**Kick-off: radio-controlled camera car**

Our dealers rent and sell to film crews who want fast tracking shots from just above the road. We need a four-wheel-drive radio-controlled electric car that carries a stabilised camera head on an open deck.

**Load and mounting.** The car carries 20 kg. Camera heads bolt down with four M6 screws on an 84 mm circle, and accessories use a 25 mm hole grid. The mounting face is at most 190 mm above the road. Road and motor vibration must be kept from the camera.

**Driving.** Fully loaded, it should reach 70 km/h on the level and climb a slope of 1 in 5. It turns within a 3.5 m circle, measured over the tyres. It needs 40 mm of ground clearance when loaded and at least 45 mm of wheel travel. If the radio signal is lost, the drive must cut.

**Size and mass.** It has to stand, wheels on, in a transport case measuring 950 x 600 mm inside. Without camera equipment it weighs no more than 20 kg, so that two people can lift it over a barrier.

**Power.** Use two of the lithium packs our dealers already stock: 14.8 V, 142 x 46 x 48 mm, 540 g each, giving 29.6 V together. Crews change them between takes without tools and without disturbing the camera.

**Conditions.** Expect wet roads, spray, grit and the occasional kerb. Dealers do the repairs, so worn drive and suspension parts must be replaceable with hand tools.

**Making it.** We plan 100 cars a year. This is a premium product: performance and repairability come before price, but money spent must show in use. We are a small machining and assembly shop with two fitters. A mould is only worth buying if it serves at least 200 pieces a year.

---

I size everything at the limits: a 20 kg car with 20 kg on it. That is 40 x 9.81 / 4 = 98 N a wheel, and I take three times that, about 300 N, for a kerb. With a grip of 1 and a tyre radius of 82 mm, one wheel can pass 98 x 0.082 = 8 N m before it slips.

**Keeping the deck low and the packs reachable**

The deck must be low, yet the drive line, steering and isolators all want the space under it. Packs under the deck would also mean lifting the camera to change them. I hang them outboard instead, between the wheels, on trays carried by upright wings. The wings span 480 mm, inside the 518 mm over the wheels. A strap and a plug release each pack.

The chassis is a 4 mm 6061-T6 plate. Alone, its 246 mm width gives only 246 x 4³ / 12 = 1,300 mm⁴. Twice the thickness would still give only 10,500 mm⁴, so I stand two 6 x 32 mm beams on it. Even at their windows, and with no help from the joint, they add 30,000 mm⁴. Ahead of them the chassis narrows to 56 mm between the front wheels. If both front wheels strike a kerb, 600 N x 41 mm bends that strip at the gearbox's edge with 165 MPa. Through its countersinks, 600 N x 33 mm on 33.6 mm of width gives at most 221 MPa; 6061-T6 yields at 240. The steering plate, 80 mm higher, ties the gearbox top to the steering posts and relieves it. The motor bracket and its stay do the same at the rear.

**One motor, three differentials**

Two motors, one per axle, would save the propshaft but need two controllers and matched control. I choose one 800 rpm/V motor with a belt to a centre differential. A 56 mm can beside the propshaft would not fit inside the beams, so the motor lies above the line and reaches back through the rear tower. The price is 1.3 kg carried 200 mm above the road.

The belt runs from 18 to 46 teeth and the bevels from 10 to 33, so the reduction is 8.43. At 29.6 V the motor turns 23,700 rpm unloaded, which is 87 km/h; 70 km/h needs 19,100 rpm. Rated torque of 1.2 N m gives 1.2 x 8.43 / 0.082 = 123 N at the road before losses. The 1 in 5 slope takes 77 N. Peak torque of 2.4 N m draws about 200 A, which sets the controller.

At peak the belt pulls 2.4 / 0.0143 = 168 N, and on full packs it runs at up to 40 m/s, so I buy a 15 mm high-power belt rated for 50 m/s. If one axle takes everything, its ring gear sees 20 N m, or 690 N at the middle of the teeth. That is roughly 155 MPa at the root, easy for hardened 42CrMo4; the flank pressure has yet to be calculated. Silicone oil limits the slip of all three differentials.

The propshaft spans 357.5 mm between its joints and turns at up to 10,500 rpm on full packs. A solid 8 mm steel rod would whirl near 7,500 rpm. A 20 x 2 mm aluminium tube whirls at about 23,000, so the tube wins. If only the front wheels spin, the centre differential can double its speed to 21,000, so the motor's speed must be limited.

The half-shafts are 8 mm thick: 8 N m gives 80 MPa in shear. The tightest piece is the 3 mm cross pin in each outer joint. It takes 8 / (2 x 0.0095) = 420 N at each end on a 5.5 mm lever, up to about 870 MPa in bending. Only a fully hardened dowel will do there. Its fatigue life under drive and braking is still to be worked out.

**Wheels that follow the road**

Each corner has two wishbones. One shock a corner would stand 25 mm off the 4 mm tower and twist it with about 560 N in a kerb strike. Two, one on each face, cancel that moment. Their 29 mm stroke gives 54 mm at the wheel, so the ratio is 0.54. Fully loaded, each 6.6 N/mm spring carries 98 / (2 x 0.54) = 91 N. The car settles about 12 mm below its drawn height and keeps some 29 mm of bump travel.

**Steering that survives a knock**

The servo gives 5.4 N m at stall and half of that continuously. A kerb would strip its gears, so a sprung V cam sits between it and the cranks. The spring presses with 14 mm x 20 N/mm = 280 N, and 280 N x 11 mm x tan 40° = 2.6 N m. Friction should raise the opening torque to about 3.5 N m, which is the servo's 2.7 N m rating seen through its 22 mm horn and the 28.5 mm saver arm. Five degrees of caster bring the wheels back to centre.

**Floating the camera**

Rubber mounts alone are simple, but wire rope also damps through friction between its strands, in every direction. I use six rope isolators whose feet stand on rubber balls, with a headed post through each ball so that nothing can part. The camera sits ahead of the isolators' middle, so the rear pair has two turns of rope and the others three. This moves the centre of stiffness from 47 to about 26 mm behind the camera. I expect 3 mm of sink under 20 kg, a bounce near 9 Hz. Two rubber pads wait 16 mm below the deck for a crash.

**What a hundred cars a year allow**

Plates are laser-cut, with threads in their edges instead of brackets. Gearbox halves are milled and are the same front and rear. Wishbones, rims, rod ends and link ends repeat four or eight times a car, 400 or 800 a year against your 200, so they earn moulds in PA6-GF30; their ribs and windows draw straight out. The left and right hub carriers come to only 100 of each, and knuckles and uprights have bores and forks in several directions. These are sintered in PA12, then bored where bearings and pins fit. Gears and shafts are turned.

Motor, controller, servo, receiver, bearings, belt and rope are bought. The packs run in series, each with a 150 A fuse behind its socket. Their leads rise through lined slots in the deck and arch slackly to the controller at the tail, so that the deck can move.

**Building and repairing**

The fitters build each axle complete with tower, shocks and hubs, then bolt it to the chassis. The rear axle goes on first, then bracket, centre differential, motor and belt; the bearing block closes the belt in, and the propshaft and front axle follow. Once the steering is in, the belt guard is lowered over the drive and screwed on from below. Packs go in last. For a new belt, the deck and the guard come off, one tube pin is driven out, that end slides into the propshaft, the shaft lifts out, the guard's sill is unscrewed to clear the way, and the block is unscrewed and slides off forward over the cup. For a front wishbone, the axle can come off as a unit; the rear tower surrounds the motor, so the same job is slower there.

**Check against the brief**

- Payload of 20 kg: springs and frame are sized for it; deck sink and lean are to be tested. The 84 mm circle and 25 mm grid are there.
- Deck height: met, 169 mm of the 190 allowed as drawn and a few millimetres more when empty.
- Case: met, 854 x 518 mm in 950 x 600.
- Mass: not shown until weighed. The budget is 16.9 kg; I expect about 1 kg more, still under 20.
- 70 km/h: the gearing allows it; air drag with a camera is to be tested.
- 1 in 5: met on rated torque, 123 N before losses against 77 N.
- Turning: met by geometry. About 24° on the outer wheel gives 580 / sin 24° = 1.43 m to its kingpin, so a circle of about 3.0 m over the tyres, against 3.5. Steering at a standstill under full load is to be tested, because the saver may open first; if so, servo and saver spring must be stronger.
- Clearance: 45 mm under the lower kingpins and about 50 mm under the loaded chassis, less the tyres' squash. That must be measured; above 5 mm, the inserts must be firmer.
- Wheel travel: met, 54 mm against 45.
- Kerbs: not shown for wishbones, knuckles and kingpins; their stresses at 300 N must be known before release.
- Vibration and loss of signal: to be tested.
- Packs: met, no tools and the camera stays on, though the plugs lie just inside the deck's edge and are reached from the side.
- Wet and grit: to be tested. Bearings are sealed and the rear outer joints have boots. The front ones are open, because the carrier's 14 mm slot leaves no room, and will need regular grease; a slot wide enough for boots has to be drawn. The slotted cups at the gearboxes have no covers either, and can still catch a finger. That stays open: they need fixed covers, which aren't in the model yet. Crews work right beside the belt and could lose a finger there too, so a fixed guard of PA12 encloses it, both pulleys and the cup ahead of them. The motor bracket closes its back, a sill fills the gap under the propshaft, and a tube in the bracket covers the cup behind. The guard stands 16 mm inside the moving deck's cut-out. It has to come off before the belt is tightened, and it makes a belt change a little slower still. The rear boots turn only about 0.4 mm from the uprights' bores.
- Hand tools: met for belt, wishbones and shocks, though a belt change is slow. Changing pressed-in bearings and dowels without a press is to be tested.
- Cost: not costed.

design.py (build123d, millimetres) builds the pieces and their assembly, and ends with product, the parts list, where each made piece names the folder of its shop programs. Its other words: bodies: what moves as one, the first standing still; joins: how the copies of a body hold; joints: a tree, each at 0 in the pose drawn; stops: copies that meet at the end of a range; loops: pins that close a linkage; couples: gears, screws, belts and cables; rolls: how it runs on the floor; springs: their two ends; cables: drawn only; order: each copy with the way it comes from, and how far; show: about six seconds of the product at work; along: threaded on before the wire is fixed; carries: the load of its use; yearly: how many are made in a year; spec: the ratings, loads, sizes and flows of such a product; drives: what moves each axis; tools: tool points with their payload. Part 1 of 4:

FILE: design.py
"""The nose points to -y and the car's left is +x. The origin is on the floor, midway between the axles."""

import functools
import math

from build123d import *


X, Y, Z = Vector(1, 0, 0), Vector(0, 1, 0), Vector(0, 0, 1)
SIDES = (1, -1)
UP = (Align.CENTER, Align.CENTER, Align.MIN)
PITCH = {3: 0.5, 4: 0.7, 5: 0.8, 6: 1.0, 8: 1.25, 10: 1.5}
PRESS, SLIP, RUNNING = -0.02, 0.03, 0.2  # a hole less its pin: reamed tight, reamed free, and in nylon
CLEAR = {3: 3.4, 4: 4.5, 5: 5.5, 6: 6.6}
PILOT = {3: 2.4, 4: 3.2, 5: 4.0}  # for screws that form their own thread in nylon
SINK = 2.24  # head of an ISO 10642 screw, in diameters
RELIEF = {4: (3, 1.3), 5: (3.8, 1.6), 8: (6, 2.5)}  # DIN 76 groove behind a thread: diameter, width
DRAFT, LEAD_IN = 1, 0.5

# ---- Main axes; pairs are (x, z) on the left side
AXLE_Y = 290
WHEEL_X, WHEEL_Z = 216, 82
LINE_Z = 103  # differentials and propshaft
MOTOR_Z = 200.5
KING_X = 174  # kingpin and outer drive joint
CASTER = 5  # the kingpins lean back, so that the front wheels trail by 7 and centre themselves
KING_AXIS = Z.rotate(Axis.X, -CASTER)
CUP_X = 45  # inner drive joint
LOWER_IN, LOWER_OUT = (32, 77), (165, 56)
UPPER_IN, UPPER_OUT = (32, 132), (180, 118)
SHOCK_TOP, SHOCK_Y = (68, 208), 25
SHOCK_LEVER = 81  # along the lower wishbone
SHOCK_BUMP, SHOCK_DROOP = 22, 7  # 54 of travel at the wheel
LOWER_LENGTH, UPPER_LENGTH = math.dist(LOWER_IN, LOWER_OUT), math.dist(UPPER_IN, UPPER_OUT)
SHOCK_FOOT = tuple(a + (b - a) * SHOCK_LEVER / LOWER_LENGTH for a, b in zip(LOWER_IN, LOWER_OUT))
SHOCK_LENGTH = math.dist(SHOCK_TOP, SHOCK_FOOT)
HALF_SHAFT = math.dist((CUP_X, LINE_Z), (KING_X, WHEEL_Z))

# ---- Bearings: bore, outside, width
B6900, B6901, B6902 = (10, 22, 6), (12, 24, 6), (15, 28, 7)
INNER_RING = {B6900: 13.8, B6901: 15.8, B6902: 19.2}
END_FLOAT = 0.1  # a seat is so much deeper than its bearing is wide
DIFF_BORE, HUB_BORE = (B6902[1], B6902[2] + END_FLOAT), B6901[1] - 0.09  # H7 in aluminium; in nylon, a press fit that lasts to 58 C

# ---- Plates. Outlines that are symmetric list their right half; a third number rounds the corner
THIN, THICK = 4, 6
FLOOR = 66  # top of the chassis
CHASSIS = [(28, -331, 6), (28, -250, 20), (123, -198, 10), (123, 229, 10), (42, 244, 12), (42, 406, 6)]
BELT_POCKET = (40, 24, 2.5)  # under the large pulley, closed against the road
DECK_Z, DECK_GRID, DECK_HOLE, DECK_CENTRE = 169, 25, 8, -30
DECK = [(115, -218, 1), (115, -169, 1), (160, -169, 1), (160, 37, 1), (145, 37, 1), (145, 222, 1), (55, 222, 1), (55, 121, 2)]
DECK_ROWS = {-7: (0, 4), -6: (0, 4), -5: (0, 5), -4: (0, 5), -3: (0, 6), -2: (3, 6), -1: (3, 6), 0: (3, 6), 1: (3, 5), 2: (3, 5),
             3: (0, 5), 4: (0, 5), 5: (0, 5), 6: (3, 4), 7: (3, 4), 8: (3, 4), 9: (3, 4)}  # row: first and last column
GIMBAL_RINGS = [(42, 0, 6.6), (40, 45, 4.5), (22.5, 45, 4), (43, 30, 6), (71.5, 30, 4.5)]  # radius, angle, hole; four holes each
LEAD_SLOT = (124, 135, 34, 14)  # x, y, length, width
FRONT_TOWER = [(36, 154, 3), (58, 184, 6), (76, 200, 5), (76, 216, 8)]
FRONT_WINDOW = [(21, 169, 2), (34, 187, 2), (34, 204, 2)]
REAR_TOWER = [(36, 154, 3), (58, 184, 6), (76, 200, 5), (76, 213, 5), (33, 253, 3)]
REAR_WINDOW = [(20, 169, 6), (46, 198, 8), (46, 214, 8), (18, 242, 12)]
TOWER_SCREW, TOWER_SPARE = (28, 163), (58, 197)
WING = [(82, FLOOR), (126, FLOOR), (163, 89, 2), (240, 89, 2), (240, 128, 2), (128, 128, 10), (82, 84, 5)]
WING_SLOTS, WING_SLOT = [(175, 111), (159.5, 109), (144, 100), (128.5, 90.5)], (8.5, 21)
STRAP_SLOT = (211, 119, 29, 4.5)  # x, z, length, width
WING_Y, WING_FEET = (-59, 91), (90, 103, 116)
PACK, PACK_X, TRAY_Z, TRAY_SCREW = (46, 142, 48), 211, 94, 15
PACK_Y, TRAY_LENGTH = sum(WING_Y) / 2, WING_Y[1] - WING_Y[0] - THICK
STRAP, STRAP_Y = (20, 1.5), 22
BEAM_X, BEAM_ENDS, BEAM_HIGH = 54, (-164, 200), 32
BEAM_FEET = (-150, -66, 18, 102, 186)
BEAM_SLOT = (62, 14)
SHELF_Z = 126
SHELF = [(111, 345, 4), (111, 416, 6), (72, 428, 10)]
SHELF_SPARE = [(60, 358, 4), (103, 379, 4), (103, 397, 4)]  # holes for cable ties

# ---- Gearbox, about the differential's centre, +y away from the car's middle
BOX_X, BOX_Y, BOX_BOTTOM, BOX_TOP, BOX_ROOM = 25, 41, FLOOR - LINE_Z, 39, 35
HUMP_X, PAD_X, EAR_X = 20, 27, 34  # levels, from the split
BOX_SIDES = [(BOX_Y, BOX_TOP), (BOX_Y, BOX_BOTTOM), (-BOX_Y, BOX_BOTTOM), (-BOX_Y, BOX_TOP)]  # outlines in y and z
HUMP = [(-21, BOX_TOP, 8), (-12, 49, 10), (12, 49, 10), (21, BOX_TOP, 8)]
EAR = [(-16, 37, 2), (-16, 67, 2), (-THIN / 2, 67, 2), (-THIN / 2, 37, 2)]  # carries the tower
EAR_ROOT = [(EAR[0][0], BOX_TOP, 6.5), *EAR[1:3], (EAR[3][0], BOX_TOP, 6.5)]
PAD = [(BOX_Y, -17.5), (BOX_Y, 17.5), (-17.5, 17.5, 17), (-17.5, -17.5, 17)]
LUG = [(BOX_Y, -4.5), (BOX_Y, 8.5), (21, 8.5, 6), (21, -4.5, 6)]  # carries the bumper
SNOUT, SNOUT_END = [(0, 18.8), (10, 18.8, 2), (15, 8, 8)], 52
BOX_SCREWS, BOX_COUNTERBORE = [(-46.5, 14.5), (-46.5, -14.5), (9, 42.5)], (6.5, 7)  # screws that close it; diameter, level
BOX_DOWELS, BOX_DOWEL = [(27, -32.5), (-27, 34.5)], (3, 8)  # hold the halves in line; they close on sealant, round a fill of grease
SIDE_POCKETS, SIDE_POCKET = (27, -27), (24, 12, 4)
BOX_FOOT, BOX_LID = (18, 33), (18, 33)  # screws from the chassis, and from the plates on top
PINION_ROOM, PINION_LIP, BEARING_LIP = (27.5, 35.2), 19, 24
BRACE, BRACE_THICK, BRACE_SCREW = (78, 14), 8, 9
PIN_D, PIN_LENGTH = 6, 100
DIFF_SEAT = 18  # inner face of a differential's bearings
PINION_SEATS, PINION_RIB = (36, 44.1), (42, 44)  # the spacer is wider than the rib, so that no bearing is preloaded
PINION_POCKET = B6900[2] + 3 * END_FLOAT
PINION_SPACER = (10.1, 13.5, PINION_SEATS[1] - PINION_RIB[0])  # bore, outside, length

# ---- Bevel gears: teeth, mate's teeth, profile shift, depth in modules; apex at the origin
MODULE, PRESSURE, BACKLASH = 2, 20, 0.12
RING, PINION = (33, 10, -0.4, 1), (10, 33, 0.4, 1)
SIDE_GEAR, PLANET = (14, 10, 0, 0.85), (10, 14, 0, 0.85)
STEM, CASE_D, CASE_HALF, CASE_BACK = 8, 50, 13.6, 17.5
LID_CIRCLE, LID_ANGLES = 22.5, (45, 135, 225, 315)
# Silicone oil fills the differentials and limits their slip: 100,000 cSt in the centre, 30,000 in front and 10,000 at the rear
LID_SEAL, LID_STEP = (37, 1.5), (20.05, 1.15)  # O-ring under the lid; radius and depth of its step in the case
SIDE_SHIM, PLANET_SHIM = (8.1, 14, 0.5), (4.1, 8, 0.5)  # DIN 988, behind each gear
PLANET_FLAT = (18.1, 8.4, -4.5, 4)  # seat of a planet's shim in the case: level, width, floor, corner radius
SEAL_Z, SEAL_GROOVE = 21, (10.4, 2)  # for an O-ring 8 x 1.5
CUP_START, CUP_PIN = 25.3, 5

# Turned pieces: (radius, z) along the outside and along the bore, z rising; a third number is the radius of an arc that ends there
DIFF_HUB = [(9.25, CASE_BACK), (9.25, DIFF_SEAT), (7.505, DIFF_SEAT), (7.505, 24.5), (7, 25)]
RING_OUT = [(25.4, 6.75), (33.4, 8.85), (33.4, 17), (32.9, CASE_BACK), *DIFF_HUB]
LID_BORE = [(25.4, 11), (CASE_D / 2, 11.5), (CASE_D / 2, CASE_HALF), (4.4, CASE_HALF), (4, 14), (4, 25)]
RING_BORE = [(25.4, 6.75), *LID_BORE]
PINION_OUT = [(10.25, 26), (12.7, 32.2), (6.7, 34), (6.7, 36), (5.005, 36), (5.005, 49.6), (4.6, 50), (3.98, 50), (3.98, 61.5), (3.5, 62)]
PINION_PIN = SNOUT_END + 0.3 + CUP_PIN  # a hardened pin, pressed in: it holds the front pinion's cup, and the rear one slides in a cup's slots
SIDE_OUT = [(10.6, 6.1), (15, 8.6), (11.9, 13), (3.975, 13), (3.975, 34.3), (3.4, 35)]
SIDE_DISH = [(10.6, 6.1), (8.2, 8.9), (0, 8.9)]
PLANET_OUT = [(8.1, 9.25), (11.8, 13.45), (3.8, 17.5, 17.9)]
PLANET_BORE = [(8.1, 9.25), (5.1, 11.4), (2.015, 11.4), (2.015, 17.5)]
CASE_OUT = [*[(r, -z) for r, z in reversed(DIFF_HUB)], (24.5, -CASE_BACK), (24.96, -17), (24.96, 13.2), (24.56, CASE_HALF)]
CASE_BORE = [(4, -25), (4, -14), (4.4, -CASE_HALF), (18, -CASE_HALF), (18, CASE_HALF - LID_STEP[1]), (LID_STEP[0], CASE_HALF - LID_STEP[1]), (LID_STEP[0], CASE_HALF)]
CUP_OUT = [(9, 0), (9.5, 0.5), (9.5, 27), (9, 27.5)]
CUP_BORE = [(4.4, 0), (4, 0.4), (4, 10), (6.55, 10), (6.55, 26.3), (7.75, 27.5)]
CUP_SLOT = (4.1, 15)  # width, depth
DOG_BALL, DOG_PIN, JOINT_BALL, JOINT_PIN, BARREL = 13, (4, 18), 16, (3, 22), (8, 13)
JOINT_SLOT = (12.6, 3.4)  # lets the joint bend 40 degrees
SHAFT_OUT = [(3.87, -7), (8, 0, 8), (4, 6.93, 8), (4, HALF_SHAFT - 5.12), (6.5, HALF_SHAFT, 6.5), (3.46, HALF_SHAFT + 5.5, 6.5)]
BARREL_OUT = [(3.6, -6.5), (3.98, -6.1), (3.98, 6.1), (3.6, 6.5)]

# ---- Belt drive: HTD 5M, 18 to 46 teeth
CENTRE_Y = 184.5  # centre differential
BELT_PITCH, BELT_WIDE, BELT_BACK, BELT_LINE = 5, 15, 1.15, 0.57
SMALL_TEETH, LARGE_TEETH, GROOVE_DEEP, GROOVE_WIDE, TOOTH_TIP = 18, 46, 2.15, 3.3, 0.45
SMALL_R, LARGE_R = (round(n * BELT_PITCH / math.tau - BELT_LINE, 2) for n in (SMALL_TEETH, LARGE_TEETH))
TOOTH_HALF = 8.25
SMALL_OUT = [(18, -10.25), (18.5, -9.75), (18.5, -TOOTH_HALF), (SMALL_R, -TOOTH_HALF), (SMALL_R, TOOTH_HALF), (10.025, TOOTH_HALF), (10.025, 10), (9.7, 10.3)]
SMALL_BORE = [(4, -10.25), (4, 10.3)]
FLANGE_OUT, FLANGE_BORE = [(18.5, 0), (18.5, 1.5), (18, 2)], [(10, 0), (10, 2)]
LARGE_OUT = [(LARGE_R, -TOOTH_HALF), (LARGE_R, TOOTH_HALF), (28, TOOTH_HALF), (28, 17), (27.5, CASE_BACK), *DIFF_HUB]
LARGE_BORE = [(30, -TOOTH_HALF), (30, 4), (25.4, 4), *LID_BORE]
MOUNT_THICK, MOUNT_Y = 10, CENTRE_Y + DIFF_SEAT
BRACKET = [(42, FLOOR), (42, 152, 6), (35, 160, 6), (35, 241, 4)]
BRACKET_WINDOW, BRACKET_FEET = (58, 62), (-32, 0, 32)
BLOCK, BLOCK_FEET = [(30, FLOOR), (30, 84, 6), (20, 98, 7), (20, 123, 14)], (-22, 22)
MOTOR_PLATE, MOTOR_PLATE_SCREW, TENSION = (70, 81, 5), (28.5, 32), 3
MOTOR, MOTOR_SCREWS = (56, 113), 15  # can; radius of its four M4 holes
STAY = [(38, MOUNT_Y + MOUNT_THICK), (38, 228, 6), (25, 248, 6), (25, 263, 4)]
STAY_THICK, STAY_SCREW = 8, 32
# The guard stands over the belt, both pulleys and the cup ahead of them, 16 inside the deck's cut-out. Bracket and motor plate close its back
GUARD, GUARD_ROOM = [(41.5, FLOOR + 1), (41.5, 150), (38.5, 158), (38.5, 246, 6)], [(39, FLOOR), (39, 150), (36, 158), (36, 243.5, 3.5)]
GUARD_WALL, GUARD_Y, GUARD_NOSE, GUARD_FEET = 2.5, (168.5, MOUNT_Y - 0.5), (36, 123, 134), [(36, 169.5), (30.5, 130)]  # nose: half width, front, top
GUARD_GAP, SILL, SILL_Y, SILL_FOOT = 23, [(16, 0), (16, 25, 4)], 129, 10  # way for the propshaft, and the plate that closes it below the shaft
CUP_GUARD, CUP_GUARD_SEAT = (21, BEARING_LIP + 0.05, 27), 2.7  # tube round the cup behind the bracket: bore, outside, length; pressed so deep into the bracket
PROP_ENDS = (-AXLE_Y + SNOUT_END + 0.3 + CUP_X - CUP_START, CENTRE_Y - CUP_X)
PROP_LENGTH = PROP_ENDS[1] - PROP_ENDS[0]
# The propshaft is a tube: it whirls at about 23,000 rpm, and turns at 10,500 on full packs
PROP_TUBE, PROP_NECK, PROP_PIN = (20, 2), 16, (4, 20, 9)  # outside and wall; from a ball's centre to the tube; cross pin, length, place in the tube
PROP_SOCKET = (16.5, 31)  # with its cross pin out, an end slides 13 into the tube, and the shaft lifts out for a change of belt
TUBE_LENGTH = PROP_LENGTH - 2 * PROP_NECK
PROP_MOUTH = [(PROP_SOCKET[0] / 2 + 0.4, 0), (PROP_SOCKET[0] / 2, 0.4), (PROP_SOCKET[0] / 2, PROP_SOCKET[1]), (PROP_TUBE[0] / 2 - PROP_TUBE[1], PROP_SOCKET[1])]
PROP_END = [(3.46, -5.5), (6.5, 0, 6.5), (4.5, 4.69, 6.5), (4.5, 11), (8.23, PROP_NECK), (8.23, 33.5), (7.73, 34)]

# ---- Hubs and wheels, from the outer drive joint outward
HUB_HALF, HUB_R, HUB_END, HUB_SEATS = 14, 15.5, 37, (11, 31)
JAW, KING_BOSS = 18, 19  # half height of the knuckle, and the diameter of its bosses
# A kingpin is screwed into the carrier up to its head, and its tip runs in a bush in the knuckle; heights along it, from the axle
KINGPIN_Z, KINGPIN_SEATS, MOUTH = 12.6, (26, 33.5), 19.15  # tip; under the heads of the upper and the lower one; the carrier's jaws
KINGPIN_M, KINGPIN_TIP, KINGPIN_RELIEF = 8, 5.97, (6.2, 2)
KINGPIN_HEAD, KINGPIN_KEY = (11, 2.5), (3, 3)  # across, high
KING_BUSH, KING_INSERT, INSERT_LENGTHS = 10, 9, (6, 12)  # heat-set brass inserts carry the threads in the upper and the lower jaw
KING_BUSH_OUT = [(4.7, KINGPIN_Z), (KING_BUSH / 2 + 0.04, 13.1), (KING_BUSH / 2 + 0.04, JAW), (7, JAW), (7, JAW + 1)]
KING_BUSH_BORE = [(3.015, KINGPIN_Z), (3.015, JAW + 0.6), (3.4, JAW + 1)]
BELL = 11  # the stub axle's bell is a ball, on which the boot's cuff sits
STUB_OUT = [(10, -4.6), (BELL, 0, BELL), (10.2, 4.1, BELL), (10.2, 9.5), (9.7, 10), (7.6, 10), (7.6, 11), (6, 11), (6, 51.5), (5, 52.5), (5, 73), (4, 74)]
STUB_BORE = [(9.3, -4.6), (8.05, -3), (8.05, 5), (4.5, 8.2), (0, 8.2)]
STUB_THREAD, HEX_PIN = (10, 56, 74), (4, 20, 41)  # M10 from, to; pin, length, place
HEX_FLATS, HEX_LENGTH, HEX_SLOT, HEX_SLOT_DEEP = 24, 16, (24.2, 4.2), 6.5  # the 24 mm hex of fifth-scale wheels
HEX_OUT = [(7.7, 0), (7.7, 1), (14, 1), (14, 14.5), (11.5, HEX_LENGTH)]
HEX_BORE = [(6.015, 0), (6.015, HEX_LENGTH)]
HUB_SPACER = (12.2, 15, HUB_SEATS[1] - HUB_SEATS[0] - B6901[2])  # bore, outside, length
CARRIER = [(8, -34, 4), (-15, -34, 6), (-31, -16, 8), (-31, 18, 10), (-18, 26.5, 8), (8, 26.5)]
CARRIER_TROUGH = [(-8, 26.5), (-35, 13), (-35, 30), (-8, 30)]  # room for the upper link at full bump
CARRIER_MOUTH = [(12, -MOUTH), (-11.5, -MOUTH, 5), (-20, -9, 8), (-20, 9, 8), (-11.5, MOUTH, 5), (12, MOUTH)]
CARRIER_NOTCH = [(-19, 11), (-24, 15), (-19, 15)]  # room for the steering arm at full lock
CARRIER_SLOT = (24, 14, 2)  # way for the half shaft: height, width, middle
UPRIGHT = [(0, -34, 6), (-16, -34, 6), (-16, -22, 4), (-11, -14), (-11, 14), (-4, 26.5), (13, 26.5), (20, 10), (20, -10)]
UPRIGHT_BACK, UPRIGHT_FLARE = -12, [(13.8, 0), (12.2, 6)]  # its inner face, and the flared mouth there: room for the boot at full droop
LOWER_EYE, UPPER_EYE = (LOWER_OUT[0] - KING_X, LOWER_OUT[1] - WHEEL_Z), (UPPER_OUT[0] - KING_X, UPPER_OUT[1] - WHEEL_Z)
STEER_ARM = (-10, 54, 5)  # ball's x and y, half thickness
BALL_SPACER = (4.3, 8, 5)  # lifts that ball to where the wheel doesn't steer as it rises: bore, outside, length
BELLOWS = [(9.5, 15), (8, 16.5), (9.5, 18), (7.6, 19.8), (9, 21.5), (7.2, 23.2), (8.5, 25), (6.5, 26.7), (7.5, 28.4), (5, 30.6), (5, 33)]
BOOT_WALL = 1.3
BOOT_OUT = [(12, -1), (9.5, 7.4, 12.05), *BELLOWS]  # stretched over the bell and the shaft, it holds the joint's grease
BOOT_BORE = [(10.8, -1), (8.2, 7.1, 10.85), *[(r - BOOT_WALL, z) for r, z in BELLOWS]]
WHEEL_WEB = HUB_END + HEX_LENGTH + KING_X - WHEEL_X  # from the wheel's middle
RIM_HALF, RIM_SEAT, RIM_LIP, RIM_WEB, SPOKES = 43, 58, 64, 4, 6
RIM_SIDE = [(RIM_SEAT, 33.8), (62, 34.2), (62, 36.4), (RIM_SEAT, 36.7), (RIM_SEAT, 39.5), (RIM_LIP, 39.9), (RIM_LIP, 42), (63, RIM_HALF), (55.2, RIM_HALF)]
RIM_INSIDE, RIM_HOLE = 54.4, 10.5
SPOKE_WINDOW = [(21, -4, 2), (49, -18, 4), (49, 18, 4), (21, 4, 2)]
TYRE_R, TREAD_DEEP, CHEVRONS = 82, 1.3, 28
TYRE_OUT = [(RIM_SEAT, 39.5), (64.3, 39.92), (65.5, 41.8), (78.8, 42, 9), (TYRE_R, 14, 40)]
TYRE_IN = [(RIM_SEAT, 36.7), (76.4, 37.2, 10), (79.4, 14)]
TREAD_FLOOR = [(73.2, 42), (78.1, 36.6), (TYRE_R - TREAD_DEEP, 14)]
TREAD_RINGS = [(0, 80.8, 1.4), *[(s * z, radius, 0.8) for z, radius in ((18, 81.1), (24, 80.6), (30, 79.7)) for s in SIDES]]  # place, floor, width
SIDE_RINGS = (67, 69.4)
CHEVRON = [(5.5, 7.5), (18, -1.5), (29, 2), (43, 6.5)]  # across and along the tread
DASH, NOTCH, GROOVE = [(5.5, -1), (12.5, -6.5)], [(0.2, 4.2), (3, 2.2)], 3
TYRE_BELT = (28, 0.6)  # half width and thickness of the aramid tape that keeps the crown from growing at speed
INSERT = (157.6, 116.4, 66)  # fills the tyre, which squeezes its shoulders

# ---- Wishbones, along their length from the inner pin; half at +y in plan
ARM_HALF, ARM_R = BOX_Y - 0.2, 6.5
LOWER_PLAN = [(9, 22, 3), (-8, 22), (-8, ARM_HALF), (8, ARM_HALF), (88, 38, 10), (120, 28, 10), (143, 28), (143, HUB_HALF + 0.2), (107, HUB_HALF + 0.2, 3)]
LOWER_WINDOWS = [[(7, 26, 1), (7, 36.5, 1), (88, 33.6, 5), (103, 28.8, 1), (103, 19.8, 1), (72, 19.8, 3), (42, 2, 2), (13, 19.4, 1), (10.8, 26, 1)],
                 [(107, 18.4, 1.5), (128.5, 18.4, 1.5), (128.5, 23.8, 1.5), (119, 23.8, 4), (107, 27.4, 1.5)]]
LOWER_MIDDLE = [[(12.6, 16, 0.6), (39.2, 0.6)], [(44.8, 0.6), (72.5, 16, 3), (103.4, 16, 1)]]
LOWER_BELLY = 9  # depth under the shocks
UPPER_NOSE = 102
UPPER_PLAN = [(9, 26, 3), (-8, 26), (-8, ARM_HALF), (8, ARM_HALF), (58, 47, 20), (75, 45, 10), (UPPER_NOSE - 2, 7)]
UPPER_WINDOWS = [[(7, 30, 1), (7, 36.5, 1), (58, 42.7, 16), (73, 40.9, 6), (95.8, 7.5, 0.6), (76, 7.5, 1), (76, 2, 1), (46, 2, 1), (12, 29.8, 2)]]
UPPER_MIDDLE = [[(12.5, 25.6, 0.6), (42.6, 0.6)]]
LINK_R, LINK_THREAD, LINK_GAP, LINK_WIDE = 8.5, (8, 21), 8, 12
LINK_CORE = LINK_THREAD[0] - PITCH[LINK_THREAD[0]]
LINK_TAPER, LINK_NECK = (17, 26), 5.1  # from, to, and the radius beyond: clear of carrier and kingpin with the buffers squeezed flat
# Turnbuckles and steering rods have a right-hand and a left-hand thread, and room to be shortened; the nylon grips them where they are set
TURNBUCKLE_FLATS, TURNBUCKLE_BODY, TURNBUCKLE_END = 13, 4, 20
OUTER_PIN_HALF, CLIP_GROOVE = 31, (5, 28.2, 0.9)  # groove for a DIN 6799 clip: diameter, start, width
OUTER_PIN_OUT = [(2.5, -OUTER_PIN_HALF), (3, -30.5), (3, 30.5), (2.5, OUTER_PIN_HALF)]

# ---- Shocks, down from the top eye
EYE_WIDE, EYE_BORE, CAP_FLATS = 10, 9, -8
EYE_SLEEVE = (4.1, 6, EYE_WIDE + 0.3)  # the lower eye turns on it, and the shock screw clamps it: bore, outside, length
CAP_HEX = (24, -24)  # across flats, and down to where
EYE_INSIDE, EYE_OUTSIDE, ARM_BOSS = SHOCK_Y - EYE_WIDE / 2 - 0.2, SHOCK_Y + EYE_WIDE / 2 + 0.2, 39
CAP_OUT = [(12.5, -29), (13, -28.5), (13, -15), (11, -12), (7.5, -10), (7.5, 0), (0, 7.5, 7.5)]
CAP_BORE = [(9, -29), (9, -15), (5, -15), (5, -11), (0, -11)]
SHOCK_THREAD = (18, 1)  # M18 x 1
# The rod's seals and guide are dropped into an open pocket from below, and the seal cap closes it
NOSE_Z, SEAL_THREAD, SEAL_RELIEF = -86, (14, 1), (12.4, 1.6)  # underside of the seal cap; M14 x 1, and the groove behind it
BODY_OUT = [(6.4, -84), (7, -83.4), (7, -76), (8.5, -76), (9, -75.5), (9, -16.6), (8.4, -16)]
SEAL_POCKET, BODY_FLOOR = [(4.2, -84), (3.8, -83.2), (3.8, -72.5), (2.6, -72.5)], -71
BODY_BORE = [*SEAL_POCKET, (2.6, BODY_FLOOR), (7, BODY_FLOOR), (7, -16.5), (7.5, -16)]
SEAL_CAP_OUT, SEAL_CAP_BORE = [(7.5, NOSE_Z), (8.75, -84.8), (8.75, -76.3)], [(2.65, NOSE_Z), (2.65, -84), (7, -84), (7, -76.3)]
GUIDE_Z, GUIDE = -82.25, (5.05, 7.5, 8)  # bore, outside, length
BODY_THREAD_END, ROD_SEALS = -42, (-73.4, -83.1)  # O-rings 5 x 1.5
COLLAR_OUT, COLLAR_BORE = [(12, -35), (12.5, -34.5), (12.5, -30.5), (12, -30)], [(9, -35), (9, -30)]
COLLAR_RING, COLLAR_GROOVE = -32.5, (20.4, 2)  # an O-ring 17 x 1.5 rubs on the thread, and keeps the collar's setting
# The cap squeezes the bladder's flange from 1.2 to 1. Over the bladder lie 1.1 cm3 of air, twice what the rod displaces
BLADDER = [(8.3, -16.2), (8.3, -15), (5.3, -15), (5, -24), (0, -26), (0, -27), (5.9, -24.6), (6.3, -16.2)]
PISTON_Z = BODY_FLOOR + SHOCK_DROOP
PISTON_HIGH = 6
PISTON_OUT, PISTON_BORE = [(6.6, 0), (6.93, 0.4), (6.93, 5.6), (6.6, PISTON_HIGH)], [(2.05, 0), (2.05, PISTON_HIGH)]
PISTON_PORTS = (5, 1.5, 3)  # radius, hole, count; for 500 cSt oil
BUMP_STOP, SEAT_FACE = (4.8, 13, 5), 11  # rubber: bore, outside, height; spring and rubber stand on the seat's face
SEAT_Z = NOSE_Z - SHOCK_BUMP - BUMP_STOP[2] - SEAT_FACE
SEAT_OUT = [(6.5, 0), (12.5, 8), (12.5, SEAT_FACE), (9.2, SEAT_FACE), (9.2, 13), (8.7, 13.5)]
SEAT_BORE = [(2.6, 0), (2.6, SEAT_FACE), (7, SEAT_FACE), (7, 13.5)]
ROD_END_LENGTH, ROD_THREAD = SHOCK_LENGTH + SEAT_Z, 14
ROD_LENGTH = PISTON_Z - SEAT_Z + ROD_THREAD
# Both threads are M4, which passes through the seals without touching them; a cone leads on to the shank
ROD_OUT = [(1.5, 0), (2, 0.5), (2, ROD_THREAD + 2), (2.5, ROD_THREAD + 4), (2.5, ROD_LENGTH), (2, ROD_LENGTH), (2, ROD_LENGTH + 11.5), (1.5, ROD_LENGTH + 12)]
SHOCK_SPRING = dict(wire=2.8, outer=24.6, active_coils=9, free_length=85.5, fitted_length=COLLAR_OUT[0][1] - SEAT_Z - SEAT_FACE)  # 6.6 N/mm
STANDOFF_LENGTH = SHOCK_Y + EYE_WIDE / 2 + 0.1 - THIN / 2
STANDOFF_OUT = [(6.5, 0), (7, 0.5), (7, STANDOFF_LENGTH - 10.2), (4.45, STANDOFF_LENGTH - 10.2), (4.45, STANDOFF_LENGTH - 0.4), (4.1, STANDOFF_LENGTH)]
STANDOFF_BORE = [(3.1, 0), (3.1, STANDOFF_LENGTH)]

# ---- Steering
CRANK_X, CRANK_Y, CRANK_ARM, CRANK_Z = 48, -180, 45, (116, 122)
SAVER_ARM, HORN, LINK_Z = 28.5, 22, 131
SERVO, SERVO_AT, SERVO_SHAFT = (30, 66, 54), (-34, -125, FLOOR + 3), 15  # giant-scale case; its shaft is 15 from one end
SERVO_LUG, SERVO_HOLES, SERVO_LEAD = (40, 3, 82), (9, 37.5), 9  # height, thickness, length; half spacings; height over the chassis
BALL_HALF, BALL_END, BALL_THREAD = 6, 24, 14
POST_HIGH = LINE_Z + BOX_TOP - FLOOR
POST_OUT = [(7.6, 0), (8, 0.4), (8, 1), (4.98, 1), (4.98, POST_HIGH - 0.5), (4.5, POST_HIGH)]
CRANK_ENDS = (FLOOR + 1.25, FLOOR + POST_HIGH - 0.25)
TUBE_OUT = [(6.4, CRANK_ENDS[0]), (7, CRANK_ENDS[0] + 0.6), (7, CRANK_Z[1]), (10, CRANK_Z[1]), (10, LINK_Z), (7, LINK_Z), (7, 141.35), (6.6, CRANK_ENDS[1])]
TUBE_BORE = [(5.015, CRANK_ENDS[0]), (5.015, CRANK_ENDS[1])]
SAVER_THREAD = (14, 1, 82)  # M14 x 1, up to this height
SAVER_SEAT, SAVER_SPIGOT = 72, (19, 4)  # the spring stands on the ring, and a spigot centres each of its ends
SAVER_RING_OUT = [(13, 69.5), (13.5, 70), (13.5, SAVER_SEAT), (9.5, SAVER_SEAT), (9.5, 74.5), (9, 75)]
SAVER_RING_BORE = [(7, 69.5), (7, 75)]
SAVER_HUB, SAVER_EYE, SAVER_D = (102, 111), 127.2, 28
SAVER_SPINE, SAVER_BORES = (17, 34.5, 6.5), (14.25, 20.25)  # from, to, half width; on the tube and on its flange
CAM_D, CAM_TOP, CAM_SLOPE = 22, 115, 40  # greased, it opens at about 3.5 N m, sinks the arm by 5 at full lock, and centres itself again
CAM_TIP = CAM_TOP - CAM_D / 2 * math.tan(math.radians(CAM_SLOPE))
SAVER_SPRING = dict(wire=3.2, outer=26, active_coils=4.5, free_length=44, fitted_length=SAVER_HUB[0] - SAVER_SEAT)  # 20 N/mm
BUSH_OUT, BUSH_BORE = [(2.9, 0), (3.22, 0.3), (3.22, 4.3), (5, 4.3), (5, 5.3)], [(2.1, 0), (2.1, 5.3)]
TOP_PLATE = [(25, -263, 4), (25, -245, 8), (56, -194, 12), (56, -172, 7), (40, -172, 7), (37, -202, 8), (14, -232, 10)]
SNUBBER_AT, SNUBBER = (42, -205), (10, 3)  # rubber pads on that plate, which catch the deck in a crash
TIE_IN = Vector(CRANK_X, CRANK_Y - CRANK_ARM, CRANK_Z[0] - BALL_HALF)
TIE_OUT = Vector(KING_X, -AXLE_Y, WHEEL_Z) + Vector(*STEER_ARM[:2], STEER_ARM[2] + BALL_SPACER[2] + BALL_HALF).rotate(Axis.X, -CASTER)
HORN_BALL = Vector(SERVO_AT[0] + HORN, SERVO_AT[1], LINK_Z + BALL_HALF)
SAVER_BALL = Vector(SAVER_ARM - CRANK_X, CRANK_Y, LINK_Z + BALL_HALF)
ROD_FLATS, ROD_STUD, ROD_GAP = 8, 12, 1.5
TIE_BODY, SERVO_ROD_BODY = (round((a - b).length - 2 * (BALL_END + ROD_GAP), 1) for a, b in ((TIE_IN, TIE_OUT), (HORN_BALL, SAVER_BALL)))

# ---- Rope isolators, from the wedge's outer top corner
ISOLATORS = [(158, -149), (158, 16), (143, 183)]
WEDGE, WEDGE_LENGTH, WEDGE_SCREW = [(0, 0), (-31, 0), (-31, -3), (-3, -31), (0, -31)], 40, (10, 12)
WEDGE_FACE = 17  # the middle of the slope lies this far in and down
BALL_HIGH, BALL_D, BALL_NECK, BALL_HEAD, BALL_BORE = 14, 22, 11, (15, 3), 7
WEDGE_SPAN = DECK_Z - 2 * THIN - BALL_HIGH - FLOOR  # from corner to corner, in and down
# One rope is coiled through both bars of an isolator. The gimbal stands ahead of their middle, so the rear pair has a turn less
ROPE, ROPE_PITCH, ROPE_TAIL, ROPE_TURNS = 5, 6.5, 6, (3, 2)
LOOP_D, LOOP_SHIFT = (WEDGE_SPAN - 2 * WEDGE_FACE) * math.sqrt(2) - ROPE, 10  # the bars sit this far down the slopes, which keeps the coil 9 under the deck
BAR, BAR_GROOVE, BAR_SCREW = (14, 10), 4, 16  # the bar stays 1 clear of its wedge, so that the screws' whole force is on the rope
GROOVE_AT = [ROPE_PITCH * (i - ROPE_TURNS[0] / 2) for i in range(ROPE_TURNS[0] + 1)]
# Each foot stands on four balls, and a post through each ball holds it captive; x from the car's middle
FOOT = [(65, 40, 8), (120, 40, 6), (120, 15, 3), (93, 15, 4)]
FOOT_BALLS = [(x, s * 31) for x in (75, 111) for s in SIDES]
BALL_POST, BALL_POST_HEAD = BALL_HIGH + THIN + BALL_HEAD[1], (14, 3)  # length; across flats, height
BALL_POST_OUT = [(3.1, 0), (BALL_BORE / 2, 0.4), (BALL_BORE / 2, BALL_POST)]

# ---- Bumpers, +y towards the car
BUMPER_Y = (-380, 455)
BUMPER_FRAME = [(57, 0, 155), (101, 16, 153), (101, 17, 135), (90, 15, 112), (44, 0, 116)]
BUMPER_RAIL, BUMPER_HOOP = [(51, 0, 135), (100, 16.6, 134)], [(35, 8, 179), (57, 0, 155)]
BUMPER_RIB = [(-5, 160.5, 4), (-9, 150, 10), (-9, 100, 12), (0, 83, 12), (40, 66.5), (40, 71), (6, 88, 6), (6, 160.5, 4)]
BUMPER_SKID = [(-8.5, 109), (-8.5, 100, 12), (0.3, 83.4, 12), (39.5, 67.2), (39.5, 70.7), (3, 86, 10), (-4.5, 101, 10), (-4.5, 109)]
BUMPER_SHIELD = [(-8, 121), (-8, 148, 8), (12, 150), (12, 146.5), (-4, 144.5, 5), (-4, 121)]
BUMPER_RIB_X, BUMPER_LOW, BUMPER_HIGH = (26, 34), (26, 105), (35, 56, 146)
BUMPER_REACH = -BUMPER_Y[0] - AXLE_Y - BOX_Y
NOSE_PLATE = [(22, -350, 3), (22, -333, 2), (41, -331, 5), (41, -317, 5)]
TAIL_Y = (356, BUMPER_Y[1] - BUMPER_HIGH[1])  # posts of the tail block
BUMPER_SPACER = BUMPER_HIGH[2] - SHELF_Z - THIN
BUMPER_SPACER_OUT, BUMPER_SPACER_BORE = [(5, 0), (5, BUMPER_SPACER)], [(CLEAR[4] / 2, 0), (CLEAR[4] / 2, BUMPER_SPACER)]

# ---- Electronics on the shelf
ESC, ESC_Y, ESC_SCREWS = (58, 80, 32), 386, [(18, 372), (-18, 372), (18, 412), (-18, 412)]
PHASE_X, PHASE_Y = (21, 0, -21), 416
RX_BOX, RX_AT, RX_WALL = (42, 64, 22), (-89, 381), 2.5
RX_POST, RX_LUGS, AERIAL = (25.7, 9, 12), [(25.5, -24), (24, 36)], (25, 26, 3, 238)  # posts for the lid: y, across, high; aerial: x and y on the box, diameter, top
SWITCH, SWITCH_AT = (18, 22, 20), (50, 381)
BOARD, BOARD_AT, BOARD_SCREW, BOARD_LIFT = (16, 56, 1.6), (72, 382), 23.5, 3
RECEIVER, RECEIVER_AT = (26, 30, 14), (5, 5.5)  # its pins face forward, and the plugs lie flat
SERVO_PLUG, SERVO_PLUG_X, SERVO_PLUG_IN = (7.9, 14, 2.6), (-1, 8), 8  # JR plugs of steering and throttle, on the receiver; how far they go in
PLUG_NOSE = [(-9.8, -4), (7, -4), (9.8, -1.2), (9.8, 1.2), (7, 4), (-9.8, 4)]
BALANCE_AT = [(165, 122, 140), (-249, 117, 142)]
# Each pack's socket and fuse hang in line on the harness, and are slim enough to be drawn through the deck's slots
SOCKET, SOCKET_AT, SOCKET_TURN, PLUG_GRIP, PLUG_POLES = (22, 10.5, 20), (103, 117), 25, 12, 5
FUSE, FUSE_AT, FUSE_WAY = (14, 10, 48), Vector(85, 114, 98), Vector(4, 2, 7).normalized()
BOARD_FUSE, BOARD_FUSE_AT = (5, 14), (3, 338, 159)
CLIP_X, CLIP_Y = -44.5, (20, 130)  # hold the servo's lead off the drive line
GROMMET = (1.2, 0.8)  # wall and lip of the linings of the deck's slots and the rear tower's window
TIE, TIE_Z = (2.5, 1), 177  # cable ties over the deck's slots: width, thickness
POWER_WIRE, PHASE_WIRE, THIN_WIRE, BOARD_PADS = 6, 5, 1.4, (2.1, -17)  # silicone leads of 8, 10 and 22 AWG
PACK_END, PACK_TOP = PACK_Y + PACK[1] / 2, TRAY_Z + THICK + PACK[2]
MOTOR_LEADS, MOTOR_TURN = (MOTOR[0] / 2 + 0.5, MOTOR[1] - 8.5), 17  # where they leave the can; turned so far to the right


# ======== Sketches and holes that many pieces use

def whole(half):
    """A symmetric outline from its right half."""
    return [*half, *[(-p[0], *p[1:]) for p in reversed(half)]]


def across(half):
    """An outline that is symmetric about x, from its half at +y."""
    return [*half, *[(p[0], -p[1], *p[2:]) for p in reversed(half)]]


def outline(points, plane=Plane.XY):
    """A face through the points; a third number rounds that corner."""
    if sum(a[0] * b[1] - b[0] * a[1] for a, b in zip(points, points[1:] + points[:1])) < 0:
        points = points[::-1]
    with BuildSketch(plane) as sketch:
        Polygon(*[p[:2] for p in points], align=None)
        for x, y, radius in (p for p in points if len(p) == 3):
            fillet(sketch.vertices().sort_by_distance((x, y, 0))[0], radius)
    return sketch.sketch


def turned(outside, bore=()):
    """The half section of a turned piece."""
    back = [(*p[:2], *[-r for r in q[2:]]) for p, q in zip(bore[::-1], [(), *bore[:0:-1]])] or [(0, outside[-1][1]), (0, outside[0][1])]
    path = [*outside, (0, outside[-1][1]), *back] if back[0][0] == 0 else [*outside, *back]
    with BuildSketch(Plane.XZ) as sketch:
        with BuildLine():
            for a, b in zip(path, path[1:] + path[:1]):
                if len(b) == 3:
                    RadiusArc(a[:2], b[:2], -b[2])
                elif a[:2] != b[:2]:
                    Line(a[:2], b)
        make_face()
    return sketch.sketch


def post(at, along, d, length, mode=Mode.ADD):
    """A round boss, or with Mode.SUBTRACT a flat-bottomed hole, in the piece being built."""
    with Locations(Plane(at, z_dir=along)):
        Cylinder(d / 2, length, align=UP, mode=mode)


def seat(at, along, d, depth):
    """A bore with a lead-in chamfer, in the piece being built."""
    section = turned([(d / 2 + LEAD_IN, 0), (d / 2, LEAD_IN), (d / 2, depth)])
    add(Plane(at, z_dir=along) * Solid.revolve(section.face(), 360, Axis.Z), mode=Mode.SUBTRACT)


def block(xs, ys, zs, mode=Mode.ADD):
    """A box between two values on each axis, in the piece being built."""
    with Locations(tuple(sum(v) / 2 for v in (xs, ys, zs))):
        Box(*(abs(v[1] - v[0]) for v in (xs, ys, zs)), mode=mode)


def drafted(points, half, grow=-1):
    """A prism that leans in (or out, for a window) to both sides of the parting plane."""
    face = outline(points).face().outer_wire()
    edge = face.offset_2d(grow * half * math.tan(math.radians(DRAFT)), Kind.INTERSECTION)
    return Solid.make_loft([edge.translate((0, 0, -half)), face, edge.translate((0, 0, half))], ruled=True)


def tapped(at, along, m, depth):
    return dict(at=tuple(at), along=tuple(along), d=round(m - PITCH[m], 2), depth=depth + 3 * PITCH[m], tap=m, tap_depth=depth)


def sunk(at, along, m, through):
    return dict(at=tuple(at), along=tuple(along), d=CLEAR[m], depth=through + 1, countersink=round(SINK * m, 2))


def drilled(at, along, d, depth):
    return dict(at=tuple(at), along=tuple(along), d=round(d, 2), depth=depth)


def reamed(at, along, d, depth):
    return drilled(at, along, round(d - 0.2, 1), depth + 0.5) | dict(ream=round(d, 2))


def drill(holes):
    """Cuts drilled holes, with their points, threads and countersinks, in the piece being built."""
    cutters = []
    for h in holes:
        r, mouth = h.get("ream", h["d"]) / 2, []
        if "tap" in h:
            mouth = [(h["tap"] / 2, 0), (h["tap"] / 2, h["tap_depth"]), (r, h["tap_depth"])]
        if "countersink" in h:
            mouth = [(h["countersink"] / 2, 0), (r, h["countersink"] / 2 - r)]
        shape = turned([*(mouth or [(r, 0)]), (r, h["depth"]), (0, h["depth"] + 0.6 * r)])
        cutters.append(Plane(h["at"], z_dir=h["along"]) * Solid.revolve(shape.face(), 360, Axis.Z))
    add(cutters, mode=Mode.SUBTRACT)


def groove(z, inner, outer, width):
    """A ring groove about z, between two diameters."""
    revolve(outline([(inner / 2, z - width / 2), (outer / 2, z - width / 2), (outer / 2, z + width / 2), (inner / 2, z + width / 2)], Plane.XZ), Axis.Z, mode=Mode.SUBTRACT)


def polar(radius, angle):
    return radius * math.cos(math.radians(angle)), radius * math.sin(math.radians(angle))


def plate(points, thickness, holes=(), windows=()):
    """Starts a flat piece: its outline less its (x, y, d) holes and its windows."""
    with BuildSketch() as sketch:
        add(outline(points))
        for window in windows:
            add(outline(window), mode=Mode.SUBTRACT)
        for d in {h[2] for h in holes}:
            with Locations([h[:2] for h in holes if h[2] == d]):
                Circle(d / 2, mode=Mode.SUBTRACT)
    extrude(sketch.sketch, thickness, dir=Z)


def rectangle(x, y, wide, high, radius):
    return [(x + i * wide / 2, y + j * high / 2, radius) for i, j in ((1, 1), (-1, 1), (-1, -1), (1, -1))]


def pairs(*holes):
    """Each (x, y, ...) and its mirror image."""
    return [(s * h[0], *h[1:]) for h in holes for s in SIDES]


# ======== Hole tables

ISOLATOR_AT = pairs(*ISOLATORS)
FEET = [Location((0, y, FLOOR + BALL_HIGH), (0, 0, 0 if x > 0 else 180)) for x, y in ISOLATOR_AT]
BALL_AT = [tuple((foot * Pos(p)).position)[:2] for foot in FEET for p in FOOT_BALLS]
DECK_SCREWS = [(x - math.copysign(WEDGE_SCREW[0], x), y + s * WEDGE_SCREW[1]) for x, y in ISOLATOR_AT for s in SIDES]
SERVO_MIDDLE = SERVO_AT[1] - SERVO_SHAFT + SERVO[1] / 2
UNDER_GEARBOX = pairs(*[(BOX_FOOT[0], axle + s * BOX_FOOT[1]) for axle in (-AXLE_Y, AXLE_Y) for s in SIDES])
UNDER_TAIL = pairs(*[(BUMPER_HIGH[0], y) for y in TAIL_Y])
UNDER_SERVO = [(SERVO_AT[0] + s * SERVO_HOLES[0], SERVO_MIDDLE + s * (SERVO_HOLES[1] + 1)) for s in SIDES]
UNDER_BRACKET = [(x, MOUNT_Y + MOUNT_THICK / 2) for x in BRACKET_FEET]
UNDER_BLOCK = [(x, CENTRE_Y - DIFF_SEAT - MOUNT_THICK / 2) for x in BLOCK_FEET]
UNDER_POSTS = pairs((CRANK_X, CRANK_Y))
UNDER_BEAMS = pairs(*[(BEAM_X, y) for y in BEAM_FEET])
UNDER_WINGS = pairs(*[(x, y) for y in WING_Y for x in WING_FEET])
UNDER_GUARD, UNDER_SILL = pairs(*GUARD_FEET), pairs((SILL_FOOT, SILL_Y))
UNDER_NYLON, UNDER_METAL, UNDER_EDGES = UNDER_TAIL + UNDER_SERVO + UNDER_GUARD, UNDER_BRACKET + UNDER_BLOCK + UNDER_POSTS, UNDER_BEAMS + UNDER_WINGS + UNDER_SILL
CHASSIS_HOLES = [sunk((*p, 0), Z, m, THIN) for m, places in ((5, UNDER_GEARBOX + UNDER_NYLON + UNDER_METAL), (4, BALL_AT), (3, UNDER_EDGES)) for p in places]
DECK_HOLES = [sunk((*p, THIN), -Z, 4, THIN) for p in DECK_SCREWS]
WING_HOLES = [tapped((x, FLOOR, THICK / 2), Y, 3, 9) for x in WING_FEET]
WING_HOLES += [drilled((PACK_X + s * TRAY_SCREW, TRAY_Z + THICK / 2, THICK), -Z, CLEAR[3], THICK + 2) for s in SIDES]
TRAY_HOLES = [tapped((x * TRAY_SCREW, s * TRAY_LENGTH / 2, THICK / 2), -s * Y, 3, 8) for s in SIDES for x in SIDES]
BEAM_HOLES = [tapped((y, 0, THICK / 2), Y, 3, 9) for y in BEAM_FEET]
SILL_HOLES = [tapped((s * SILL_FOOT, 0, THICK / 2), Y, 3, 9) for s in SIDES]
# Each brace carries one hinge pin, pressed in, and takes the free end of the opposite brace's pin
BRACE_HOLES = [reamed((s * LOWER_IN[0], 0, 0), Z, PIN_D + fit, BRACE_THICK + 1) for s, fit in zip(SIDES, (PRESS, SLIP))]
RX_SCREWS = [(RX_AT[0] + x, RX_AT[1] + y) for x, y in RX_LUGS]
BOARD_SCREWS = [(BOARD_AT[0], BOARD_AT[1] + s * BOARD_SCREW) for s in SIDES]
SHELF_HOLES = [tapped((*p, THIN), -Z, 3, THIN + 1) for p in BOARD_SCREWS + RX_SCREWS]
NOSE_HOLES = [tapped((s * BUMPER_HIGH[0], BUMPER_Y[0] + BUMPER_HIGH[1], THIN), -Z, 4, THIN + 2) for s in SIDES]
STAY_HOLES = [tapped((s * STAY_SCREW, STAY[0][1], STAY_THICK / 2), Y, 4, 11) for s in SIDES]
CROSS_LINK_HOLES = [reamed((s * CRANK_X, 0, THIN), -Z, 6.5, THIN + 1) for s in SIDES]
TOP_PLATE_HOLES = [sunk((*p, THIN), -Z, 5, THIN) for p in UNDER_POSTS]
FOOT_HOLES = [sunk((x - WEDGE_SPAN + WEDGE_SCREW[0], s * WEDGE_SCREW[1], 0), Z, 4, THIN) for x, _ in ISOLATORS[1:] for s in SIDES]
SLOPE, DOWNHILL = Vector(1, 1, 0).normalized(), Vector(1, -1, 0).normalized()
WEDGE_HOLES = [tapped((-WEDGE_SCREW[0], 0, s * WEDGE_SCREW[1]), -Y, 4, 9) for s in SIDES]
WEDGE_HOLES += [tapped(Vector(-WEDGE_FACE, -WEDGE_FACE, s * BAR_SCREW) + DOWNHILL * side * LOOP_SHIFT, SLOPE, 4, 8.5) for side in SIDES for s in SIDES]  # a pair for use above, a pair for below
BALL_POST_HOLES = [tapped((0, 0, 0), Z, 4, 12)]
PLATE_SCREWS = pairs(*[(MOTOR_PLATE_SCREW[0], MOTOR_Z + s * MOTOR_PLATE_SCREW[1]) for s in SIDES])
MOTOR_HOLES = [(x, MOTOR_Z + z) for x, z in (polar(MOTOR_SCREWS, 45 + 90 * i) for i in range(4))]
MOTOR_PLATE_HOLES = [sunk((*p, MOTOR_PLATE[2]), -Z, 4, MOTOR_PLATE[2]) for p in MOTOR_HOLES]
STAY_Z = LINE_Z + BOX_TOP + STAY_THICK / 2
BRACKET_HOLES = [tapped((x, FLOOR, -MOUNT_THICK / 2), Y, 5, 12) for x in BRACKET_FEET]
BLOCK_HOLES = [tapped((x, FLOOR, -MOUNT_THICK / 2), Y, 5, 12) for x in BLOCK_FEET]
LID_HOLES = [sunk((*polar(LID_CIRCLE, a), CASE_BACK), -Z, 3, CASE_BACK - CASE_HALF) for a in LID_ANGLES]
CASE_HOLES = [*[tapped((*polar(LID_CIRCLE, a), CASE_HALF), -Z, 3, 8) for a in LID_ANGLES], reamed((CASE_D / 2, 0, 0), -X, 4 + PRESS, CASE_D + 1)]
PINION_HOLES = [reamed((STEM / 2, 0, PINION_PIN), -X, DOG_PIN[0] + PRESS, STEM + 1)]
SIDE_HOLES = [drilled((STEM / 2, 0, CUP_START + CUP_PIN), -X, DOG_PIN[0], STEM + 1)]
CUP_HOLES = [drilled((CUP_OUT[1][0], 0, CUP_PIN), -X, CUP_SLOT[0], 2 * CUP_OUT[1][0] + 1)]
SHAFT_HOLES = [reamed((JOINT_BALL / 2, 0, 0), -X, BARREL[0] + SLIP, JOINT_BALL + 1), reamed((DOG_BALL / 2, 0, HALF_SHAFT), -X, DOG_PIN[0] + PRESS, DOG_BALL + 1)]
PROP_HOLES = [drilled((PROP_TUBE[0] / 2, 0, z), -X, PROP_PIN[0] + 0.1, PROP_TUBE[0] + 1) for z in (PROP_PIN[2], TUBE_LENGTH - PROP_PIN[2])]

PROP_END_HOLES = [reamed((DOG_BALL / 2, 0, 0), -X, DOG_PIN[0] + PRESS, DOG_BALL + 1), drilled((PROP_END[-2][0], 0, PROP_NECK + PROP_PIN[2]), -X, PROP_PIN[0], PROP_TUBE[0])]
BARREL_HOLES = [reamed((BARREL[0] / 2, 0, 0), -X, JOINT_PIN[0] + SLIP, BARREL[0] + 1)]
STUB_HOLES = [reamed((0, BELL + 0.5, 0), -Y, JOINT_PIN[0] + PRESS, 2 * BELL + 2), reamed((6, 0, HEX_PIN[2]), -X, HEX_PIN[0] + SLIP, 13)]
HINGE_HOLE = drilled((LOWER_EYE[0], -HUB_HALF, LOWER_EYE[1]), Y, PIN_D + RUNNING, 2 * HUB_HALF + 1)
KINGPIN_HOLES = {side: [drilled(up * jaw * seat, -up * jaw, KING_INSERT, seat - MOUTH + 1) for jaw, seat in zip(SIDES, KINGPIN_SEATS)]
                 for side, up in ((s, Z.rotate(Axis.X, -s * CASTER)) for s in SIDES)}
KNUCKLE_HOLES = [reamed((0, 0, -JAW), Z, KING_BUSH, 2 * JAW + 1)]
IDLER_HOLES = [drilled((0, 0, CRANK_ENDS[0]), Z, 10.1, POST_HIGH)]
SAVER_CRANK_HOLES = [drilled((0, 0, CRANK_Z[1]), -Z, SAVER_BORES[0], CRANK_Z[1] - CAM_TIP + 1)]
SAVER_ARM_HOLES = [drilled((0, 0, SAVER_HUB[0] - SAVER_SPIGOT[1]), Z, SAVER_BORES[0], CAM_TOP - SAVER_HUB[0] + SAVER_SPIGOT[1]), drilled((0, 0, LINK_Z), -Z, SAVER_BORES[1], LINK_Z - SAVER_EYE + 1)]
SMALL_HOLES = [tapped((SMALL_R, 0, 0), -X, 4, SMALL_R - 2.5) | dict(depth=SMALL_R)]
CAP_HOLES = [reamed((0, EYE_WIDE / 2, 0), -Y, EYE_BORE, EYE_WIDE + 1)]
PISTON_HOLES = [drilled((*polar(PISTON_PORTS[0], 360 * i / PISTON_PORTS[2]), PISTON_HIGH), -Z, PISTON_PORTS[1], PISTON_HIGH + 1) for i in range(PISTON_PORTS[2])]
POST_HOLES = [tapped((0, 0, 0), Z, 5, 12), tapped((0, 0, POST_HIGH), -Z, 5, 12)]
BOX_HOLES = {side: [tapped((side * TOWER_SCREW[0], EAR[-1][0], TOWER_SCREW[1] - LINE_Z), -Y, 5, 16), tapped((side * BUMPER_LOW[0], BOX_Y, BUMPER_LOW[1] - LINE_Z), -Y, 5, 13),
                    *[tapped((side * BOX_FOOT[0], s * BOX_FOOT[1], BOX_BOTTOM), Z, 5, 12) for s in SIDES], *[tapped((side * BOX_LID[0], s * BOX_LID[1], BOX_TOP), -Z, 4, 10) for s in SIDES],
                    *[tapped((side * BRACE_SCREW, s * BOX_Y, z - LINE_Z), -s * Y, 5, 9.5) for s in SIDES for z in (LOWER_IN[1], UPPER_IN[1])]] for side in SIDES}


# ======== Chassis, deck and the other plates

def make_chassis():
    with BuildPart() as chassis:
        plate(whole(CHASSIS), THIN)
        extrude(outline(rectangle(0, CENTRE_Y, *BELT_POCKET[:2], 8), Plane.XY.offset(THIN)), BELT_POCKET[2], dir=-Z, mode=Mode.SUBTRACT)
        drill(CHASSIS_HOLES)
    return chassis.part


def make_deck():
    grid = {(s * column * DECK_GRID, DECK_CENTRE + row * DECK_GRID, DECK_HOLE) for row, (first, last) in DECK_ROWS.items() for column in range(first, last + 1) for s in SIDES}
    gimbal = [(x, DECK_CENTRE + y, d) for radius, angle, d in GIMBAL_RINGS for x, y in (polar(radius, angle + 90 * i) for i in range(4))]
    x, y, length, wide = LEAD_SLOT
    with BuildPart() as deck:
        plate(whole(DECK), THIN, [*grid, *gimbal, (0, DECK_CENTRE, DECK_HOLE)], [rectangle(s * x, y, wide, length, 6) for s in SIDES])
        drill(DECK_HOLES)
    return deck.part


def tower(edge, window):
    with BuildPart() as part:
        plate(whole(edge), THIN, pairs((*SHOCK_TOP, 6.2), (*TOWER_SPARE, 6.2), (*TOWER_SCREW, CLEAR[5])), [whole(window)])
    return part.part


def make_front_tower():
    return tower(FRONT_TOWER, FRONT_WINDOW)


def make_rear_tower():
    return tower(REAR_TOWER, REAR_WINDOW)


def make_wing():
    with BuildPart() as wing:
        plate(WING, THICK, windows=[*[rectangle(*p, *WING_SLOT, 3.5) for p in WING_SLOTS], rectangle(*STRAP_SLOT, 1.5)])
        drill(WING_HOLES)
    return wing.part


def make_tray():
    with BuildPart() as tray:
        plate(rectangle(0, 0, PACK[0], TRAY_LENGTH, 1), THICK, windows=[rectangle(0, s * 38, 24, 40, 8) for s in SIDES])
        drill(TRAY_HOLES)
    return tray.part


def make_beam():
    front, rear = BEAM_ENDS
    with BuildPart() as beam:
        plate([(front, 0), (rear, 0), (rear, 18, 4), (rear - 20, BEAM_HIGH, 10), (front + 20, BEAM_HIGH, 10), (front, 18, 4)], THICK,
              windows=[rectangle((a + b) / 2, BEAM_HIGH / 2, *BEAM_SLOT, 6) for a, b in zip(BEAM_FEET, BEAM_FEET[1:])])
        drill(BEAM_HOLES)
    return beam.part


def make_guard_sill():
    with BuildPart() as sill:
        plate(whole(SILL), THICK)
        drill(SILL_HOLES)
    return sill.part


def make_shelf():
    holes = [*[(*p, CLEAR[4]) for p in UNDER_TAIL], *[(*p, CLEAR[3]) for p in ESC_SCREWS], *SHELF_SPARE]
    with BuildPart() as shelf:
        plate(whole(SHELF), THIN, holes)
        drill(SHELF_HOLES)
    return shelf.part


def make_pin_brace():
    with BuildPart() as brace:
        plate(rectangle(0, 0, *BRACE, 6.5), BRACE_THICK, pairs((BRACE_SCREW, 0, 5.8)))
        drill(BRACE_HOLES)
    return brace.part


def make_nose_plate():
    with BuildPart() as nose:
        plate(whole(NOSE_PLATE), THIN, pairs((BOX_LID[0], -AXLE_Y - BOX_LID[1], CLEAR[4])))
        drill(NOSE_HOLES)
    return nose.part


def make_steering_plate():
    with BuildPart() as top:
        plate(whole(TOP_PLATE), THIN, pairs((BOX_LID[0], BOX_LID[1] - AXLE_Y, CLEAR[4])))
        drill(TOP_PLATE_HOLES)
    return top.part


def make_motor_stay():
    with BuildPart() as stay:
        plate(whole(STAY), STAY_THICK, pairs((BOX_LID[0], AXLE_Y - BOX_LID[1], 5.8)), [rectangle(0, 234, 36, 22, 6)])
        drill(STAY_HOLES)
    return stay.part


def make_cross_link():
    with BuildPart() as link:
        plate(across([(CRANK_X + 6.5, 6.5, 6), (CRANK_X - 7, 6.5, 6), (CRANK_X - 12, 4, 6), (12 - CRANK_X, 4, 6), (7 - CRANK_X, 6.5, 6), (-CRANK_X - 6.5, 6.5, 6)]), THIN)
        drill(CROSS_LINK_HOLES)
    return link.part


def make_motor_plate():
    wide, high, thick = MOTOR_PLATE
    with BuildPart() as part:
        plate(rectangle(0, MOTOR_Z, wide, high, 4), thick, [(0, MOTOR_Z, 13)], [rectangle(x, z, CLEAR[4], CLEAR[4] + TENSION, 2.2) for x, z in PLATE_SCREWS])
        drill(MOTOR_PLATE_HOLES)
    return part.part


def bearing_seat():
    """Seat and lip for a 6902 on the centre line, in a plate whose face is z = 0."""
    seat((0, LINE_Z, 0), -Z, *DIFF_BORE)
    post((0, LINE_Z, 0), -Z, BEARING_LIP, MOUNT_THICK, Mode.SUBTRACT)
